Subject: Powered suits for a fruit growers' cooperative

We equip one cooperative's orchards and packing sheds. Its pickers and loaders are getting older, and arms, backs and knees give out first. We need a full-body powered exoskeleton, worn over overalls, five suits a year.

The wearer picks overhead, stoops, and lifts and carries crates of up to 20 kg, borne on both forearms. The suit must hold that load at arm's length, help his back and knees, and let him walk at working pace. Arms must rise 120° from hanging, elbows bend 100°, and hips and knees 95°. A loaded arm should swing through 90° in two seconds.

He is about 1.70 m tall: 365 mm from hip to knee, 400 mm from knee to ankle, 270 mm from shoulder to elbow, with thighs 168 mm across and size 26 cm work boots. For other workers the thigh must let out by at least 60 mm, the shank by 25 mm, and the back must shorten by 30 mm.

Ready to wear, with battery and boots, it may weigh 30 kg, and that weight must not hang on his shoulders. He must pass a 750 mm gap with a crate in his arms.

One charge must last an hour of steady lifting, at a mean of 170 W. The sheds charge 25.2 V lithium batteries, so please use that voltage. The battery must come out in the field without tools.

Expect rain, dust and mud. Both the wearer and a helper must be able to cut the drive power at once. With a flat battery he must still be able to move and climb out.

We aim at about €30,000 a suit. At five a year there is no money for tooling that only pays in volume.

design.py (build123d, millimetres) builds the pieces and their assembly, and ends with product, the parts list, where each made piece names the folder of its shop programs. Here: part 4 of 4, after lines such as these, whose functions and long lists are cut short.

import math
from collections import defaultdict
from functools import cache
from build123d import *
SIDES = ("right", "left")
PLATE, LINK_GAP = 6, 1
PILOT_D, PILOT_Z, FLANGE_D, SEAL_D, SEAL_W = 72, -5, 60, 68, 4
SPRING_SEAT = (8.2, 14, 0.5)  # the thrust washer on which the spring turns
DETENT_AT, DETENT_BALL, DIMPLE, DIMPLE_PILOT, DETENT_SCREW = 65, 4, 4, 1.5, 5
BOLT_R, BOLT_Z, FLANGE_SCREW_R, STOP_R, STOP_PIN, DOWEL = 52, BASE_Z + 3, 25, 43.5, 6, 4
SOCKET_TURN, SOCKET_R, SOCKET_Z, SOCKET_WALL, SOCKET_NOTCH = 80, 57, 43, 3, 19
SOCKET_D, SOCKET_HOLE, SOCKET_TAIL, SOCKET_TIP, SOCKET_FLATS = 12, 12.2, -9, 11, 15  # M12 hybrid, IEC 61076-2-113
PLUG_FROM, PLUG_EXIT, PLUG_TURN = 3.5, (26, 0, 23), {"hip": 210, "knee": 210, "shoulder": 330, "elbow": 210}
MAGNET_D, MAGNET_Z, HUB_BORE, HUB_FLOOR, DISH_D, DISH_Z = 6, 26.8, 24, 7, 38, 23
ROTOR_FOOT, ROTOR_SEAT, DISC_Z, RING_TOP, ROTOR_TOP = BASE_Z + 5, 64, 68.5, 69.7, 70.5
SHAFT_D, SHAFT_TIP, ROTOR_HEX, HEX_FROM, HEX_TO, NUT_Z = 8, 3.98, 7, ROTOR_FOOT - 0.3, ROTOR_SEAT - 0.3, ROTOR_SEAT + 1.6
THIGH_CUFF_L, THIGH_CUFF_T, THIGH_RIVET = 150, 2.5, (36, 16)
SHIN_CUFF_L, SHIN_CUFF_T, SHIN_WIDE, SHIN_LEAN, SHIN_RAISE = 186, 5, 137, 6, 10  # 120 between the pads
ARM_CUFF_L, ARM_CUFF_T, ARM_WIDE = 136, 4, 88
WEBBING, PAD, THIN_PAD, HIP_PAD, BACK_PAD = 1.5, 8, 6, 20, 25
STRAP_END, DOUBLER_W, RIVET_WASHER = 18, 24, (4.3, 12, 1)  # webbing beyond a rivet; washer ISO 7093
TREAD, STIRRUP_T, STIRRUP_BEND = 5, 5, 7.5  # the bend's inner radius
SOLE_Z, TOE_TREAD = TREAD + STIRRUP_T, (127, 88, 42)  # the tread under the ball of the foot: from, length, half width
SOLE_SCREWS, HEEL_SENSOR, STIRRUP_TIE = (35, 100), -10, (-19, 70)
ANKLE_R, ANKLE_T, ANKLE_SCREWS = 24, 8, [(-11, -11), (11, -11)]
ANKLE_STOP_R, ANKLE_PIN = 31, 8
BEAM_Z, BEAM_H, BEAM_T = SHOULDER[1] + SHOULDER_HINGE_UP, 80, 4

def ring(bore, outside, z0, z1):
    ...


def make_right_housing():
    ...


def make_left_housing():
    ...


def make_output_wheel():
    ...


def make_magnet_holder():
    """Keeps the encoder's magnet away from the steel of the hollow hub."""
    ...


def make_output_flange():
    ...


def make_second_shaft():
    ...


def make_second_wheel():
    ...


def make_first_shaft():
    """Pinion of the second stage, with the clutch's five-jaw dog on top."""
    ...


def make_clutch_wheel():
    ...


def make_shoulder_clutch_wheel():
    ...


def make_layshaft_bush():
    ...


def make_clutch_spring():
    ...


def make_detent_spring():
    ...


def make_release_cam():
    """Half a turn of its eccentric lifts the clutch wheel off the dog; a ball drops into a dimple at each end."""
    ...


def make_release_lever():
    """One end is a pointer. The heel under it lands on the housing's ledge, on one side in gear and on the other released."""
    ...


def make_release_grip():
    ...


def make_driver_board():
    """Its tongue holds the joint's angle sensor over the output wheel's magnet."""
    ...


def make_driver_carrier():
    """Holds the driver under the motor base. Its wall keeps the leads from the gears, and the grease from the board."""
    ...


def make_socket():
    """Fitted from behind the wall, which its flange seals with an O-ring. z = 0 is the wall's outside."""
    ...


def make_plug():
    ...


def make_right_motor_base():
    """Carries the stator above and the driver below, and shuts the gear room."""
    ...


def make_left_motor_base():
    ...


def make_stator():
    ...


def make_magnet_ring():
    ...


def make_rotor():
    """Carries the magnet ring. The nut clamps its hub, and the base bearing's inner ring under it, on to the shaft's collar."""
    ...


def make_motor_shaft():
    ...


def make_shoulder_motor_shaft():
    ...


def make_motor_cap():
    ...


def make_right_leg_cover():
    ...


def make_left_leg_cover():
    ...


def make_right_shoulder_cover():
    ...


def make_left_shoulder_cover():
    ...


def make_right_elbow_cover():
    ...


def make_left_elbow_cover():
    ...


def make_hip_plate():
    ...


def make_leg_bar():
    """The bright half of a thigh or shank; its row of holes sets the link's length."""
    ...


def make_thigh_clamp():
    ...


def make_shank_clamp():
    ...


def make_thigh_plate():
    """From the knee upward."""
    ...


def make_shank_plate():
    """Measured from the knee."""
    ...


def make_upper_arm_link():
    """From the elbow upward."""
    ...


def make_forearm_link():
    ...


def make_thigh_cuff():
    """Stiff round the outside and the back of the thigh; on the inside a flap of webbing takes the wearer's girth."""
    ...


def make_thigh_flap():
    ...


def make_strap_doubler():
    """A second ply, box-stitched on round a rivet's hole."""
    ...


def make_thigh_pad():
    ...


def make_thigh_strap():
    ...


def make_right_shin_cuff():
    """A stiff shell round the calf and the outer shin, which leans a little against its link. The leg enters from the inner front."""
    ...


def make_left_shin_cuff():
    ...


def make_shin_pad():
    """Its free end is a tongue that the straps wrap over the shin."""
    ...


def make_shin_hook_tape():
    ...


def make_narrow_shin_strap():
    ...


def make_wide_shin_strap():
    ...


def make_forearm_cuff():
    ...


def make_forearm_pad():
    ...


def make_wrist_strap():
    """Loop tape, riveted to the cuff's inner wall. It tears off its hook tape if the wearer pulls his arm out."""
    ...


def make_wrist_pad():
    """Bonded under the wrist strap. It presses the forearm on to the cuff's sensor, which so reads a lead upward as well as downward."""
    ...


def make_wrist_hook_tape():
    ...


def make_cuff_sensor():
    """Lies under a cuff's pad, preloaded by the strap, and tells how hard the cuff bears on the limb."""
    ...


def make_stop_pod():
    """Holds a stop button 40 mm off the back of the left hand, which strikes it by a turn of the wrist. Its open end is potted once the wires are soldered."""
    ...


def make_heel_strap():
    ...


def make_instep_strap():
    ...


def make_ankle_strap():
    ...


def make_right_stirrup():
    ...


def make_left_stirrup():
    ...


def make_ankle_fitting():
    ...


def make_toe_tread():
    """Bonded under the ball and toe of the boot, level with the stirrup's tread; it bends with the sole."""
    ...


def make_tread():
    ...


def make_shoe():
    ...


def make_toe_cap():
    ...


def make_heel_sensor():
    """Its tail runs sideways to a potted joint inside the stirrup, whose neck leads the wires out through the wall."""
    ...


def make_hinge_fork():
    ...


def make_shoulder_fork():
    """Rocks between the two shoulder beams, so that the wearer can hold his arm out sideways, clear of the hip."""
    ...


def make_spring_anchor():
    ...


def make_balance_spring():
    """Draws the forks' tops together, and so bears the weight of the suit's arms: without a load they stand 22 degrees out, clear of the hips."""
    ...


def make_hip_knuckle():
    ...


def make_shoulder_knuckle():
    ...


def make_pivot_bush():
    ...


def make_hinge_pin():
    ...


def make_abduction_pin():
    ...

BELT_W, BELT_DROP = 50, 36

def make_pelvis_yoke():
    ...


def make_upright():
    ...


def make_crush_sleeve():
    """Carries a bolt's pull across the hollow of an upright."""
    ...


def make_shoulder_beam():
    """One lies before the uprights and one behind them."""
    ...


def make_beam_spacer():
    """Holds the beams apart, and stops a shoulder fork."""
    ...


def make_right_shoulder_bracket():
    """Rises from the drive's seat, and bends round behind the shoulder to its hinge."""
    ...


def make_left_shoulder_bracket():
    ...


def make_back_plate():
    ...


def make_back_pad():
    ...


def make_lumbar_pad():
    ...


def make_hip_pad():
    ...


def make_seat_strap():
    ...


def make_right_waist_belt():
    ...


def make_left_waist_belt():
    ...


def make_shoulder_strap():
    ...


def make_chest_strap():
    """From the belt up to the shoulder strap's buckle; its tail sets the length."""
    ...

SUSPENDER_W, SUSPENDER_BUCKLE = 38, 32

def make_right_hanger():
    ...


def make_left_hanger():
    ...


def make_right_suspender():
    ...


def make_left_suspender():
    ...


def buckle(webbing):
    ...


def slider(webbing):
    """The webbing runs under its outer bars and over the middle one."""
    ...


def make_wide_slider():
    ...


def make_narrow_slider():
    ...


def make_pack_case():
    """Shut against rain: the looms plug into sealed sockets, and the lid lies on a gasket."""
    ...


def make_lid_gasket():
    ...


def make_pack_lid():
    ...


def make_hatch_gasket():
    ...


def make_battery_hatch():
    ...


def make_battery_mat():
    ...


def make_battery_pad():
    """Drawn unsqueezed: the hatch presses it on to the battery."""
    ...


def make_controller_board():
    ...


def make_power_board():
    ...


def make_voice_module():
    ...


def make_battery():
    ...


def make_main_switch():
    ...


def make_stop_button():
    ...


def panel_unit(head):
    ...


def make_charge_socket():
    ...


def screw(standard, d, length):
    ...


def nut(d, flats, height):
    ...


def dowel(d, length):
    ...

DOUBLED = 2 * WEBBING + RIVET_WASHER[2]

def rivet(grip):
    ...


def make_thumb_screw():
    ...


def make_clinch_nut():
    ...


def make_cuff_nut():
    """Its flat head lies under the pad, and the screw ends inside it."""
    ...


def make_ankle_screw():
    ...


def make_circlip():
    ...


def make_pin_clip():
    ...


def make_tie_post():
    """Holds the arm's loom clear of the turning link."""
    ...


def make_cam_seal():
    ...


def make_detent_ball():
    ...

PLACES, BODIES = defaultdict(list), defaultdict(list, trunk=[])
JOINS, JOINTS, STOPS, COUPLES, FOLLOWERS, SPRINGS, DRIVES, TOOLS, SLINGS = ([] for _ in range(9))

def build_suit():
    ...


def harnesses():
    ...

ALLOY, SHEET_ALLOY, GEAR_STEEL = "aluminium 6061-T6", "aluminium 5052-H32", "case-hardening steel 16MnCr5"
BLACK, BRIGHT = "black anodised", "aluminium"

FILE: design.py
MADE = [
    (ALLOY, BLACK, "Right housing, Left housing, Motor cap, Release lever, Hip plate, Thigh plate, "
                   "Shank plate, Thigh clamp, Shank clamp, Forearm link, Right shoulder bracket, Left shoulder bracket"),
    (ALLOY, BRIGHT, "Right motor base, Left motor base, Leg bar, Hinge fork, Shoulder fork, Hip knuckle, Shoulder knuckle, Upright, Shoulder beam, Pelvis yoke"),
    ("aluminium 7075-T6", BRIGHT, "Output flange, Rotor"),
    (SHEET_ALLOY, BRIGHT, "Thigh cuff, Right stirrup, Left stirrup, Back plate"),
    (SHEET_ALLOY, "#85858c paint", "Pack lid, Battery hatch"),
    ("aluminium 7075-T6", BLACK, "Upper arm link, Ankle fitting"),
    (GEAR_STEEL, "steel", "Output wheel, Second shaft, Second wheel, First shaft, Clutch wheel, Shoulder clutch wheel, Motor shaft, Shoulder motor shaft"),
    ("stainless steel 420", "stainless steel", "Release cam, Hinge pin, Abduction pin"),
    ("stainless steel 304", "stainless steel", "Crush sleeve, Beam spacer"),
    ("spring steel", "steel", "Clutch spring, Detent spring"),
    ("stainless steel 304", "stainless steel", "Balance spring"),
    ("phosphor bronze", "bronze", "Pivot bush"),
    ("PA12", "#3a3b3f plastic", "Right leg cover, Left leg cover, Magnet holder, Driver carrier"),
    ("PA12", "#232326 plastic", "Right shoulder cover, Left shoulder cover, Right elbow cover, Left elbow cover, Stop pod"),
    ("PA12", "#d8321f plastic", "Release grip"),
    ("PA12", "#d9b23c plastic", "Toe cap"),
    ("PA12", "#85858c plastic", "Pack case"),
    ("ABS", "black plastic", "Right shin cuff, Left shin cuff, Forearm cuff"),
    ("foam", "black foam", "Thigh pad, Forearm pad, Back pad, Lumbar pad, Hip pad, Battery pad, Shin pad, Wrist pad"),
    ("fabric", "#23884f fabric", "Heel strap, Instep strap, Ankle strap, Seat strap, Right waist belt, Left waist belt, Shoulder strap, "
                                 "Chest strap, Strap doubler, Right hanger, Left hanger"),
    ("rubber", "#23884f fabric", "Right suspender, Left suspender"),  # elastic webbing
    ("fabric", "#d9b23c fabric", "Narrow shin strap, Wide shin strap"),
    ("fabric", "black fabric", "Thigh strap, Thigh flap, Wrist strap"),
    ("rubber", "black rubber", "Tread, Toe tread, Battery mat, Lid gasket, Hatch gasket"),
    ("FR4", "green", "Driver board, Controller board, Power board"),
]
STAINLESS = {"finish": "stainless steel"}
CROSSED_ROLLER = {"bought": "crossed roller bearing CRBH3010, 30 x 55 x 10, sealed", "material": "bearing steel 100Cr6", "finish": "steel"}
MOTOR_KIT = {"bought": "frameless brushless outer-rotor motor 7006, 24 V 120 W, 115 rpm/V, 0.2 ohm, with Hall sensors and thermistor", "material": "mild steel S235"}
SOCKET = {"material": "brass", "finish": "chrome", "grams": 9, "threads": [{"male": True, "d": SOCKET_D, "pitch": 1, "from": [0, 0, -SOCKET_WALL], "to": [0, 0, SOCKET_TIP]}]}
PLUG = {"finish": "black plastic", "grams": 12, "threads": [{"male": False, "d": SOCKET_D, "pitch": 1, "from": [0, 0, PLUG_FROM], "to": [0, 0, SOCKET_TIP]}]}
PANEL_THREAD = {"threads": [{"male": True, "d": 16, "pitch": 1, "from": [0, 0, 0], "to": [0, 0, -12]}]}
BOUGHT = {  # machine screws are ordered with a nylon locking patch, which their standard names leave out
    "Screw M5x8": {"bought": "ISO7380 M5x8", **STAINLESS},
    "Screw M5x10": {"bought": "ISO7380 M5x10", **STAINLESS},
    "Screw M5x12": {"bought": "ISO7380 M5x12", **STAINLESS},
    "Screw M5x16": {"bought": "ISO7380 M5x16", **STAINLESS},
    "Screw M6x16": {"bought": "ISO7380 M6x16", **STAINLESS},
    "Frame bolt": {"bought": "ISO7380 M6x45", **STAINLESS},
    "Cover screw": {"bought": "ISO7380 M4x6", **STAINLESS},
    "Black cover screw": {"bought": "ISO7380 M4x6", "finish": "blackened steel"},
    "Post screw": {"bought": "ISO7380 M4x16", "finish": "blackened steel"},
    "Drive bolt": {"bought": "ISO4762 M4x60"},
    "Grip screw": {"bought": "ISO4762 M4x30", **STAINLESS},
    "Cap screw": {"bought": "ISO4762 M3x8"},
    "Driver screw": {"bought": "ISO4762 M2.5x25"},
    "Stator screw": {"bought": "ISO4762 M2.5x10"},
    "Set screw": {"bought": "ISO4026 M3x5"},
    "Detent screw": {"bought": "ISO4026 M5x5", **STAINLESS},
    "Detent ball": {"bought": "BALL 4"},
    "Tapping screw": {"bought": "TAPPING 2.9x9.5"},
    "Frame nut": {"bought": "ISO7040 M6"},
    "Cuff nut": {"bought": "knurled press-in sleeve nut M5 with flat head 14 x 2", "material": "stainless steel 304", "grams": 3, **STAINLESS,
                 "threads": [{"male": False, "d": 5, "pitch": 0.8, "from": [0, 0, 0.3 - ARM_CUFF_T], "to": [0, 0, 2]}]},
    "Clinch nut": {"bought": "CLINCH M4"},
    "Thumb screw": {"bought": "flat knurled thumb screw DIN 653 M4 x 8", "material": "stainless steel 304", "grams": 6, **STAINLESS,
                    "threads": [{"male": True, "d": 4, "pitch": 0.7, "from": [0, 0, 0], "to": [0, 0, -8]}]},
    "Drive socket": {"bought": "M12 hybrid panel socket, 2 + 4 pins, 12 A 50 V, IP67, with O-ring and leads", **SOCKET},
    "Pack socket": {"bought": "M12 hybrid panel socket, 2 + 4 female contacts, 12 A 50 V, IP67, with O-ring and leads", **SOCKET},
    "Drive plug": {"bought": "M12 hybrid angled plug, 2 + 4 female contacts, 12 A 50 V, IP67", **PLUG},
    "Pack plug": {"bought": "M12 hybrid angled plug, 2 + 4 pins, 12 A 50 V, IP67", **PLUG},
    "Socket nut": {"bought": "panel nut M12x1", "material": "brass", "finish": "chrome", "grams": 1.7,
                   "threads": [{"male": False, "d": SOCKET_D, "pitch": 1, "from": [0, 0, 0], "to": [0, 0, 2.5]}]},
    "Spring anchor": {"bought": "grooved spring anchor 10 x 24, M6", "material": "stainless steel 304", "grams": 16, **STAINLESS,
                      "threads": [{"male": True, "d": 6, "pitch": 1, "from": [0, 0, 0], "to": [0, 0, -10]}]},
    "Preload nut": {"bought": "ISO4035 M6"},
    "Preload washer": {"bought": "ISO7089 M6"},
    "Dowel": {"bought": "ISO2338 4x12"},
    "Stop pin": {"bought": "ISO2338 6x12"},
    "Short stop pin": {"bought": "ISO2338 6x10", "finish": "blackened steel"},
    "Ankle stop pin": {"bought": "ISO2338 8x12", "finish": "blackened steel"},
    "Pin clip": {"bought": "DIN6799 8", "flexible": True},
    "Rivet washer": {"bought": "wide washer ISO 7093 4.3 x 12 x 1", "material": "stainless steel 304", "finish": "blackened steel", "grams": 0.8},
    "Cuff rivet": {"bought": "RIVET 4x6.5"},
    "Stirrup rivet": {"bought": "RIVET 4x9"},
    "Beam rivet": {"bought": "RIVET 4x8"},
    "Shin strap rivet": {"bought": "RIVET 4x7.5"},
    "Shin rivet": {"bought": "RIVET 4x6.5"},
    "Yoke rivet": {"bought": "RIVET 4x9"},
    "Ankle screw": {"bought": "low-head shoulder screw 10 x 8, M8, with thread lock", "material": "stainless steel 304", "grams": 12, **STAINLESS,
                    "threads": [{"male": True, "d": 8, "pitch": 1.25, "from": [0, 0, 0], "to": [0, 0, -ANKLE_T]}]},
    "Base bearing outer ring": {"bought": "BEARING 688"},
    "Base bearing inner ring": {"bought": "BEARING 688"},
    "Cap bearing outer ring": {"bought": "BEARING 684"},
    "Cap bearing inner ring": {"bought": "BEARING 684"},
    "Crossed roller outer ring": {**CROSSED_ROLLER, "grams": 72},
    "Crossed roller inner ring": {**CROSSED_ROLLER, "grams": 48},
    "Circlip": {"bought": "internal circlip DIN 472 55 x 2", "material": "spring steel", "finish": "blackened steel", "grams": 8, "flexible": True},
    "Layshaft bush": {"bought": "PTFE-lined wrapped bush 6 x 8 x 4", "material": "mild steel S235", "finish": "bronze", "grams": 0.6},
    "Thrust washer": {"bought": "hardened thrust washer 8.2 x 14 x 0.5", "material": "spring steel", "finish": "steel", "grams": 0.4},
    "Tie post": {"bought": "cable tie stand-off 9 x 15, M4", "material": "PA6", "finish": "black plastic", "grams": 1,
                 "threads": [{"male": False, "d": 4, "pitch": 0.7, "from": [0, 0, 0], "to": [0, 0, 10.5]}]},
    "Lip seal": {"bought": "shaft lip seal 60 x 68 x 4", "material": "rubber NBR", "finish": "black rubber", "grams": 8},
    "Cam seal": {"bought": "ORING 6.2x1", "material": "rubber NBR"},
    "Encoder magnet": {"bought": "MAGNET 6x3"},  # poled across its diameter
    "Stator": {**MOTOR_KIT, "finish": "copper", "grams": 120},
    "Magnet ring": {**MOTOR_KIT, "finish": "steel", "grams": 43},
    # A cobbler sets the boot's nuts and bevels the edge of its sole
    "Shoe": {"bought": "work boot, size 26 cm, with two M5 cleat nuts in its sole", "material": "rubber", "finish": "black rubber", "grams": 450,
             "threads": [{"male": False, "d": 5, "pitch": 0.8, "from": [x, 0, SOLE_Z], "to": [x, 0, SOLE_Z + 8]} for x in SOLE_SCREWS]},
    "Heel sensor": {"bought": "film force sensor 25 mm, 1000 N, with potted leads", "finish": "black plastic", "grams": 3},
    "Cuff sensor": {"bought": "film force sensor strip 15 x 120, 300 N, with potted leads", "finish": "black plastic", "grams": 2},
    "Shin hook tape": {"bought": "self-adhesive hook tape 50 x 186", "material": "fabric", "finish": "black fabric", "grams": 5},
    "Wrist hook tape": {"bought": "self-adhesive hook tape 25 x 15", "material": "fabric", "finish": "black fabric", "grams": 0.3},
    "Buckle": {"bought": "side-release buckle 38 mm", "material": "acetal (POM)", "finish": "black plastic", "grams": 16},
    "Belt buckle": {"bought": "side-release buckle 50 mm", "material": "acetal (POM)", "finish": "black plastic", "grams": 26},

    "Belt slider": {"bought": "webbing slider 50 mm", "material": "acetal (POM)", "finish": "black plastic", "grams": 4},
    "Narrow buckle": {"bought": "side-release buckle 25 mm", "material": "acetal (POM)", "finish": "black plastic", "grams": 8},
    "Wide slider": {"bought": "webbing slider 38 mm", "material": "acetal (POM)", "finish": "black plastic", "grams": 3},
    "Narrow slider": {"bought": "webbing slider 25 mm", "material": "acetal (POM)", "finish": "black plastic", "grams": 2},
    "Battery": {"bought": "lithium-ion battery 7S3P 25.2 V 10.5 Ah with common-port 25 A protection board, thermistor and XT60 lead", "finish": "blue plastic", "grams": 1080},
    "Voice module": {"bought": "voice recognition module 3.3 V 0.2 W, UART", "finish": "#1d3f8a plastic", "grams": 8},
    "Microphone": {"bought": "waterproof electret microphone 9.7 mm with leads", "finish": "black plastic", "grams": 1},
    "Main switch": {"bought": "snap-in rocker switch 19 x 13 with 4.8 tabs, 30 V 16 A, IP65", "material": "PA6", "finish": "black plastic", "grams": 4},
    "Stop button": {"bought": "emergency stop button 16 mm, latching, normally closed, 30 V 3 A, IP65", "finish": "red plastic", "grams": 22, **PANEL_THREAD},
    "Start button": {"bought": "push button 16 mm, momentary, normally open, 30 V 3 A, IP65", "finish": "green plastic", "grams": 8, **PANEL_THREAD},
    "Sounder": {"bought": "panel buzzer 16 mm with flashing lamp, 24 V 0.5 W, 80 dB, IP65", "finish": "orange plastic", "grams": 10, **PANEL_THREAD},
    "Charge socket": {"bought": "sealed DC panel socket 5.5 x 2.1, 30 V 5 A", "finish": "black plastic", "grams": 4,
                      "threads": [{"male": True, "d": 8, "pitch": 0.75, "from": [0, 0, 0], "to": [0, 0, -8]}]},
    "Charge socket nut": {"bought": "panel nut M8x0.75", "finish": "steel", "grams": 1,
                          "threads": [{"male": False, "d": 8, "pitch": 0.75, "from": [0, 0, 0], "to": [0, 0, 3]}]},
    "Stop button nut": {"bought": "panel nut M16x1", "finish": "black plastic", "grams": 1,
                        "threads": [{"male": False, "d": 16, "pitch": 1, "from": [0, 0, 0], "to": [0, 0, 4]}]},
}


def both(**joints):
    return {f"{side} {joint.replace('_', ' ')}": value for side in SIDES for joint, value in joints.items()}


def leg(side, hip, knee, ankle, swing):
    return {f"{side} hip": hip, f"{side} knee": knee, f"{side} ankle": ankle, f"{side} hip swing": swing}


SHOW = [
    {"move": both(shoulder=12, elbow=-16, shoulder_swing=14, shoulder_abduction=18), "seconds": 0.7},  # reaches round a box
    {"move": both(shoulder_swing=-4, shoulder_abduction=0), "seconds": 0.5},  # takes hold
    {"move": both(shoulder=38, elbow=20), "seconds": 0.7},  # lifts it
    {"move": {**both(shoulder=18, elbow=30), **leg("right", 32, 34, -10, 6)}, "seconds": 0.6},  # walks on with it
    {"move": leg("right", 0, 0, 0, 0), "seconds": 0.6},
    {"move": leg("left", 32, 34, -10, 6), "seconds": 0.6},
    {"move": leg("left", 0, 0, 0, 0), "seconds": 0.6},
    {"move": both(shoulder=0, elbow=0, shoulder_swing=0), "seconds": 0.7},  # sets it down
    {"move": both(shoulder_abduction=22), "seconds": 0.4},
    {"move": both(shoulder=-20, elbow=-44), "seconds": 0.6},  # lets the arms hang beside the hips
    {"move": both(shoulder=0, elbow=0), "seconds": 0.6},
    {"move": both(shoulder_abduction=0), "seconds": 0.4},
]

if __name__ == "__main__":
    order = build_suit()

    def copies(piece, part):
        return [part.moved(place) for place in PLACES[piece]]

    assembly = Compound(children=[
        *copies("Right housing", make_right_housing()),  # Right housing
        *copies("Left housing", make_left_housing()),  # Left housing
        *copies("Motor cap", make_motor_cap()),  # Motor cap
        *copies("Release lever", make_release_lever()),  # Release lever
        *copies("Hip plate", make_hip_plate()),  # Hip plate
        *copies("Thigh plate", make_thigh_plate()),  # Thigh plate
        *copies("Shank plate", make_shank_plate()),  # Shank plate
        *copies("Thigh clamp", make_thigh_clamp()),  # Thigh clamp
        *copies("Shank clamp", make_shank_clamp()),  # Shank clamp
        *copies("Upper arm link", make_upper_arm_link()),  # Upper arm link
        *copies("Forearm link", make_forearm_link()),  # Forearm link
        *copies("Right motor base", make_right_motor_base()),  # Right motor base
        *copies("Left motor base", make_left_motor_base()),  # Left motor base
        *copies("Leg bar", make_leg_bar()),  # Leg bar
        *copies("Hinge fork", make_hinge_fork()),  # Hinge fork
        *copies("Shoulder fork", make_shoulder_fork()),  # Shoulder fork
        *copies("Hip knuckle", make_hip_knuckle()),  # Hip knuckle
        *copies("Shoulder knuckle", make_shoulder_knuckle()),  # Shoulder knuckle
        *copies("Upright", make_upright()),  # Upright
        *copies("Shoulder beam", make_shoulder_beam()),  # Shoulder beam
        *copies("Output flange", make_output_flange()),  # Output flange
        *copies("Rotor", make_rotor()),  # Rotor
        *copies("Thigh cuff", make_thigh_cuff()),  # Thigh cuff
        *copies("Right stirrup", make_right_stirrup()),  # Right stirrup
        *copies("Left stirrup", make_left_stirrup()),  # Left stirrup
        *copies("Pelvis yoke", make_pelvis_yoke()),  # Pelvis yoke
        *copies("Back plate", make_back_plate()),  # Back plate
        *copies("Right shoulder bracket", make_right_shoulder_bracket()),  # Right shoulder bracket
        *copies("Left shoulder bracket", make_left_shoulder_bracket()),  # Left shoulder bracket
        *copies("Output wheel", make_output_wheel()),  # Output wheel
        *copies("Second shaft", make_second_shaft()),  # Second shaft
        *copies("Second wheel", make_second_wheel()),  # Second wheel
        *copies("First shaft", make_first_shaft()),  # First shaft
        *copies("Clutch wheel", make_clutch_wheel()),  # Clutch wheel
        *copies("Shoulder clutch wheel", make_shoulder_clutch_wheel()),  # Shoulder clutch wheel
        *copies("Motor shaft", make_motor_shaft()),  # Motor shaft
        *copies("Shoulder motor shaft", make_shoulder_motor_shaft()),  # Shoulder motor shaft
        *copies("Release cam", make_release_cam()),  # Release cam
        *copies("Hinge pin", make_hinge_pin()),  # Hinge pin
        *copies("Abduction pin", make_abduction_pin()),  # Abduction pin
        *copies("Ankle fitting", make_ankle_fitting()),  # Ankle fitting
        *copies("Clutch spring", make_clutch_spring()),  # Clutch spring
        *copies("Detent spring", make_detent_spring()),  # Detent spring
        *copies("Balance spring", make_balance_spring()),  # Balance spring
        *copies("Layshaft bush", make_layshaft_bush()),  # Layshaft bush
        *copies("Thrust washer", ring(*SPRING_SEAT[:2], 0, SPRING_SEAT[2])),  # Thrust washer
        *copies("Pivot bush", make_pivot_bush()),  # Pivot bush
        *copies("Right leg cover", make_right_leg_cover()),  # Right leg cover
        *copies("Left leg cover", make_left_leg_cover()),  # Left leg cover
        *copies("Magnet holder", make_magnet_holder()),  # Magnet holder
        *copies("Right shoulder cover", make_right_shoulder_cover()),  # Right shoulder cover
        *copies("Left shoulder cover", make_left_shoulder_cover()),  # Left shoulder cover
        *copies("Right elbow cover", make_right_elbow_cover()),  # Right elbow cover
        *copies("Left elbow cover", make_left_elbow_cover()),  # Left elbow cover
        *copies("Release grip", make_release_grip()),  # Release grip
        *copies("Toe cap", make_toe_cap()),  # Toe cap
        *copies("Pack case", make_pack_case()),  # Pack case
        *copies("Pack lid", make_pack_lid()),  # Pack lid
        *copies("Right shin cuff", make_right_shin_cuff()),  # Right shin cuff
        *copies("Left shin cuff", make_left_shin_cuff()),  # Left shin cuff
        *copies("Forearm cuff", make_forearm_cuff()),  # Forearm cuff
        *copies("Thigh pad", make_thigh_pad()),  # Thigh pad
        *copies("Forearm pad", make_forearm_pad()),  # Forearm pad
        *copies("Back pad", make_back_pad()),  # Back pad
        *copies("Lumbar pad", make_lumbar_pad()),  # Lumbar pad
        *copies("Hip pad", make_hip_pad()),  # Hip pad
        *copies("Battery pad", make_battery_pad()),  # Battery pad
        *copies("Heel strap", make_heel_strap()),  # Heel strap
        *copies("Instep strap", make_instep_strap()),  # Instep strap
        *copies("Ankle strap", make_ankle_strap()),  # Ankle strap
        *copies("Seat strap", make_seat_strap()),  # Seat strap
        *copies("Right waist belt", make_right_waist_belt()),  # Right waist belt
        *copies("Left waist belt", make_left_waist_belt()),  # Left waist belt
        *copies("Shin pad", make_shin_pad()),  # Shin pad
        *copies("Wrist pad", make_wrist_pad()),  # Wrist pad
        *copies("Driver carrier", make_driver_carrier()),  # Driver carrier
        *copies("Crush sleeve", make_crush_sleeve()),  # Crush sleeve
        *copies("Beam spacer", make_beam_spacer()),  # Beam spacer
        *copies("Battery hatch", make_battery_hatch()),  # Battery hatch
        *copies("Hatch gasket", make_hatch_gasket()),  # Hatch gasket
        *copies("Lid gasket", make_lid_gasket()),  # Lid gasket
        *copies("Stop pod", make_stop_pod()),  # Stop pod
        *copies("Shoulder strap", make_shoulder_strap()),  # Shoulder strap
        *copies("Right hanger", make_right_hanger()),  # Right hanger
        *copies("Left hanger", make_left_hanger()),  # Left hanger
        *copies("Right suspender", make_right_suspender()),  # Right suspender
        *copies("Left suspender", make_left_suspender()),  # Left suspender
        *copies("Narrow shin strap", make_narrow_shin_strap()),  # Narrow shin strap
        *copies("Wide shin strap", make_wide_shin_strap()),  # Wide shin strap
        *copies("Thigh strap", make_thigh_strap()),  # Thigh strap
        *copies("Wrist strap", make_wrist_strap()),  # Wrist strap
        *copies("Chest strap", make_chest_strap()),  # Chest strap
        *copies("Thigh flap", make_thigh_flap()),  # Thigh flap
        *copies("Strap doubler", make_strap_doubler()),  # Strap doubler
        *copies("Tread", make_tread()),  # Tread
        *copies("Toe tread", make_toe_tread()),  # Toe tread
        *copies("Battery mat", make_battery_mat()),  # Battery mat
        *copies("Driver board", make_driver_board()),  # Driver board
        *copies("Controller board", make_controller_board()),  # Controller board
        *copies("Power board", make_power_board()),  # Power board
        *copies("Screw M5x8", screw("ISO7380", 5, 8)),  # Screw M5x8
        *copies("Screw M5x10", screw("ISO7380", 5, 10)),  # Screw M5x10
        *copies("Screw M5x12", screw("ISO7380", 5, 12)),  # Screw M5x12
        *copies("Screw M5x16", screw("ISO7380", 5, 16)),  # Screw M5x16
        *copies("Screw M6x16", screw("ISO7380", 6, 16)),  # Screw M6x16
        *copies("Frame bolt", screw("ISO7380", 6, 45)),  # Frame bolt
        *copies("Cover screw", screw("ISO7380", 4, 6)),  # Cover screw
        *copies("Black cover screw", screw("ISO7380", 4, 6)),  # Black cover screw
        *copies("Post screw", screw("ISO7380", 4, 16)),  # Post screw
        *copies("Tie post", make_tie_post()),  # Tie post
        *copies("Drive bolt", screw("ISO4762", 4, 60)),  # Drive bolt
        *copies("Grip screw", screw("ISO4762", 4, 30)),  # Grip screw
        *copies("Cap screw", screw("ISO4762", 3, 8)),  # Cap screw
        *copies("Driver screw", screw("ISO4762", 2.5, 25)),  # Driver screw
        *copies("Stator screw", screw("ISO4762", 2.5, 10)),  # Stator screw
        *copies("Set screw", screw("ISO4026", 3, 5)),  # Set screw
        *copies("Detent screw", screw("ISO4026", DETENT_SCREW, DETENT_SCREW)),  # Detent screw
        *copies("Detent ball", make_detent_ball()),  # Detent ball
        *copies("Tapping screw", screw("TAPPING", 2.9, 9.5)),  # Tapping screw
        *copies("Frame nut", nut(6, 10, 7)),  # Frame nut
        *copies("Cuff nut", make_cuff_nut()),  # Cuff nut
        *copies("Clinch nut", make_clinch_nut()),  # Clinch nut
        *copies("Thumb screw", make_thumb_screw()),  # Thumb screw
        *copies("Drive socket", make_socket()),  # Drive socket
        *copies("Pack socket", make_socket()),  # Pack socket
        *copies("Drive plug", make_plug()),  # Drive plug
        *copies("Pack plug", make_plug()),  # Pack plug
        *copies("Socket nut", nut(SOCKET_D, SOCKET_FLATS, 2.5)),  # Socket nut
        *copies("Spring anchor", make_spring_anchor()),  # Spring anchor
        *copies("Preload nut", nut(6, 10, 3)),  # Preload nut
        *copies("Preload washer", ring(6.4, 12, 0, NUT_Z - ROTOR_SEAT)),  # Preload washer
        *copies("Dowel", dowel(DOWEL, 12)),  # Dowel
        *copies("Stop pin", dowel(STOP_PIN, 12)),  # Stop pin
        *copies("Short stop pin", dowel(STOP_PIN, 10)),  # Short stop pin
        *copies("Ankle stop pin", dowel(ANKLE_PIN, 12)),  # Ankle stop pin
        *copies("Pin clip", make_pin_clip()),  # Pin clip
        *copies("Rivet washer", ring(*RIVET_WASHER[:2], 0, RIVET_WASHER[2])),  # Rivet washer
        *copies("Cuff rivet", rivet(THIGH_CUFF_T + DOUBLED)),  # Cuff rivet
        *copies("Stirrup rivet", rivet(STIRRUP_T + DOUBLED)),  # Stirrup rivet
        *copies("Beam rivet", rivet(BEAM_T + DOUBLED)),  # Beam rivet
        *copies("Shin strap rivet", rivet(SHIN_CUFF_T + WEBBING + RIVET_WASHER[2])),  # Shin strap rivet
        *copies("Shin rivet", rivet(SHIN_CUFF_T + WEBBING)),  # Shin rivet
        *copies("Yoke rivet", rivet(PLATE + 2 * WEBBING)),  # Yoke rivet
        *copies("Ankle screw", make_ankle_screw()),  # Ankle screw
        *copies("Base bearing outer ring", ring(10.8, 16, 0, 5)),  # Base bearing outer ring
        *copies("Base bearing inner ring", ring(8, 10.6, 0, 5)),  # Base bearing inner ring
        *copies("Cap bearing outer ring", ring(5.8, 9, 0, 4)),  # Cap bearing outer ring
        *copies("Cap bearing inner ring", ring(4, 5.6, 0, 4)),  # Cap bearing inner ring
        *copies("Crossed roller outer ring", ring(41.6, 55, 0, 10)),  # Crossed roller outer ring
        *copies("Crossed roller inner ring", ring(30, 41.5, 0, 10)),  # Crossed roller inner ring
        *copies("Circlip", make_circlip()),  # Circlip
        *copies("Lip seal", ring(FLANGE_D, SEAL_D, 0, SEAL_W)),  # Lip seal
        *copies("Cam seal", make_cam_seal()),  # Cam seal
        *copies("Encoder magnet", ring(0, MAGNET_D, 0, 3)),  # Encoder magnet
        *copies("Stator", make_stator()),  # Stator
        *copies("Magnet ring", make_magnet_ring()),  # Magnet ring
        *copies("Shoe", make_shoe()),  # Shoe
        *copies("Heel sensor", make_heel_sensor()),  # Heel sensor
        *copies("Cuff sensor", make_cuff_sensor()),  # Cuff sensor
        *copies("Shin hook tape", make_shin_hook_tape()),  # Shin hook tape
        *copies("Wrist hook tape", make_wrist_hook_tape()),  # Wrist hook tape
        *copies("Buckle", buckle(SUSPENDER_W)),  # Buckle
        *copies("Belt buckle", buckle(BELT_W)),  # Belt buckle
        *copies("Narrow buckle", buckle(25)),  # Narrow buckle
        *copies("Belt slider", slider(BELT_W)),  # Belt slider
        *copies("Charge socket", make_charge_socket()),  # Charge socket
        *copies("Charge socket nut", nut(8, 10, 3)),  # Charge socket nut
        *copies("Wide slider", make_wide_slider()),  # Wide slider
        *copies("Narrow slider", make_narrow_slider()),  # Narrow slider
        *copies("Battery", make_battery()),  # Battery
        *copies("Voice module", make_voice_module()),  # Voice module
        *copies("Microphone", ring(0, 9.7, -6, 0)),  # Microphone
        *copies("Main switch", make_main_switch()),  # Main switch
        *copies("Stop button", make_stop_button()),  # Stop button
        *copies("Start button", panel_unit(5)),  # Start button
        *copies("Sounder", panel_unit(11)),  # Sounder
        *copies("Stop button nut", nut(16, 20, 4)),  # Stop button nut
    ])

    product = {
        "name": "Full-body powered exoskeleton for farm work",
        "yearly": 5,
        "pieces": {**{piece: {"folder": piece.lower().replace(" ", "_"), "material": material, "finish": finish}
                      for material, finish, pieces in MADE for piece in pieces.split(", ")}, **BOUGHT},
        "bodies": dict(BODIES), "joins": JOINS, "joints": JOINTS, "stops": STOPS, "couples": COUPLES, "followers": FOLLOWERS,
        "springs": SPRINGS, "slings": SLINGS, "drives": DRIVES, "tools": TOOLS, "harnesses": harnesses(), "order": order, "show": SHOW,
        "stands": False,  # its wearer holds it up
        "spec": {"grams": 23800, "volts": 25.2, "watts": 170, "run_hours": 1},  # mass without boots; watts and hours are the mean in steady lifting
    }
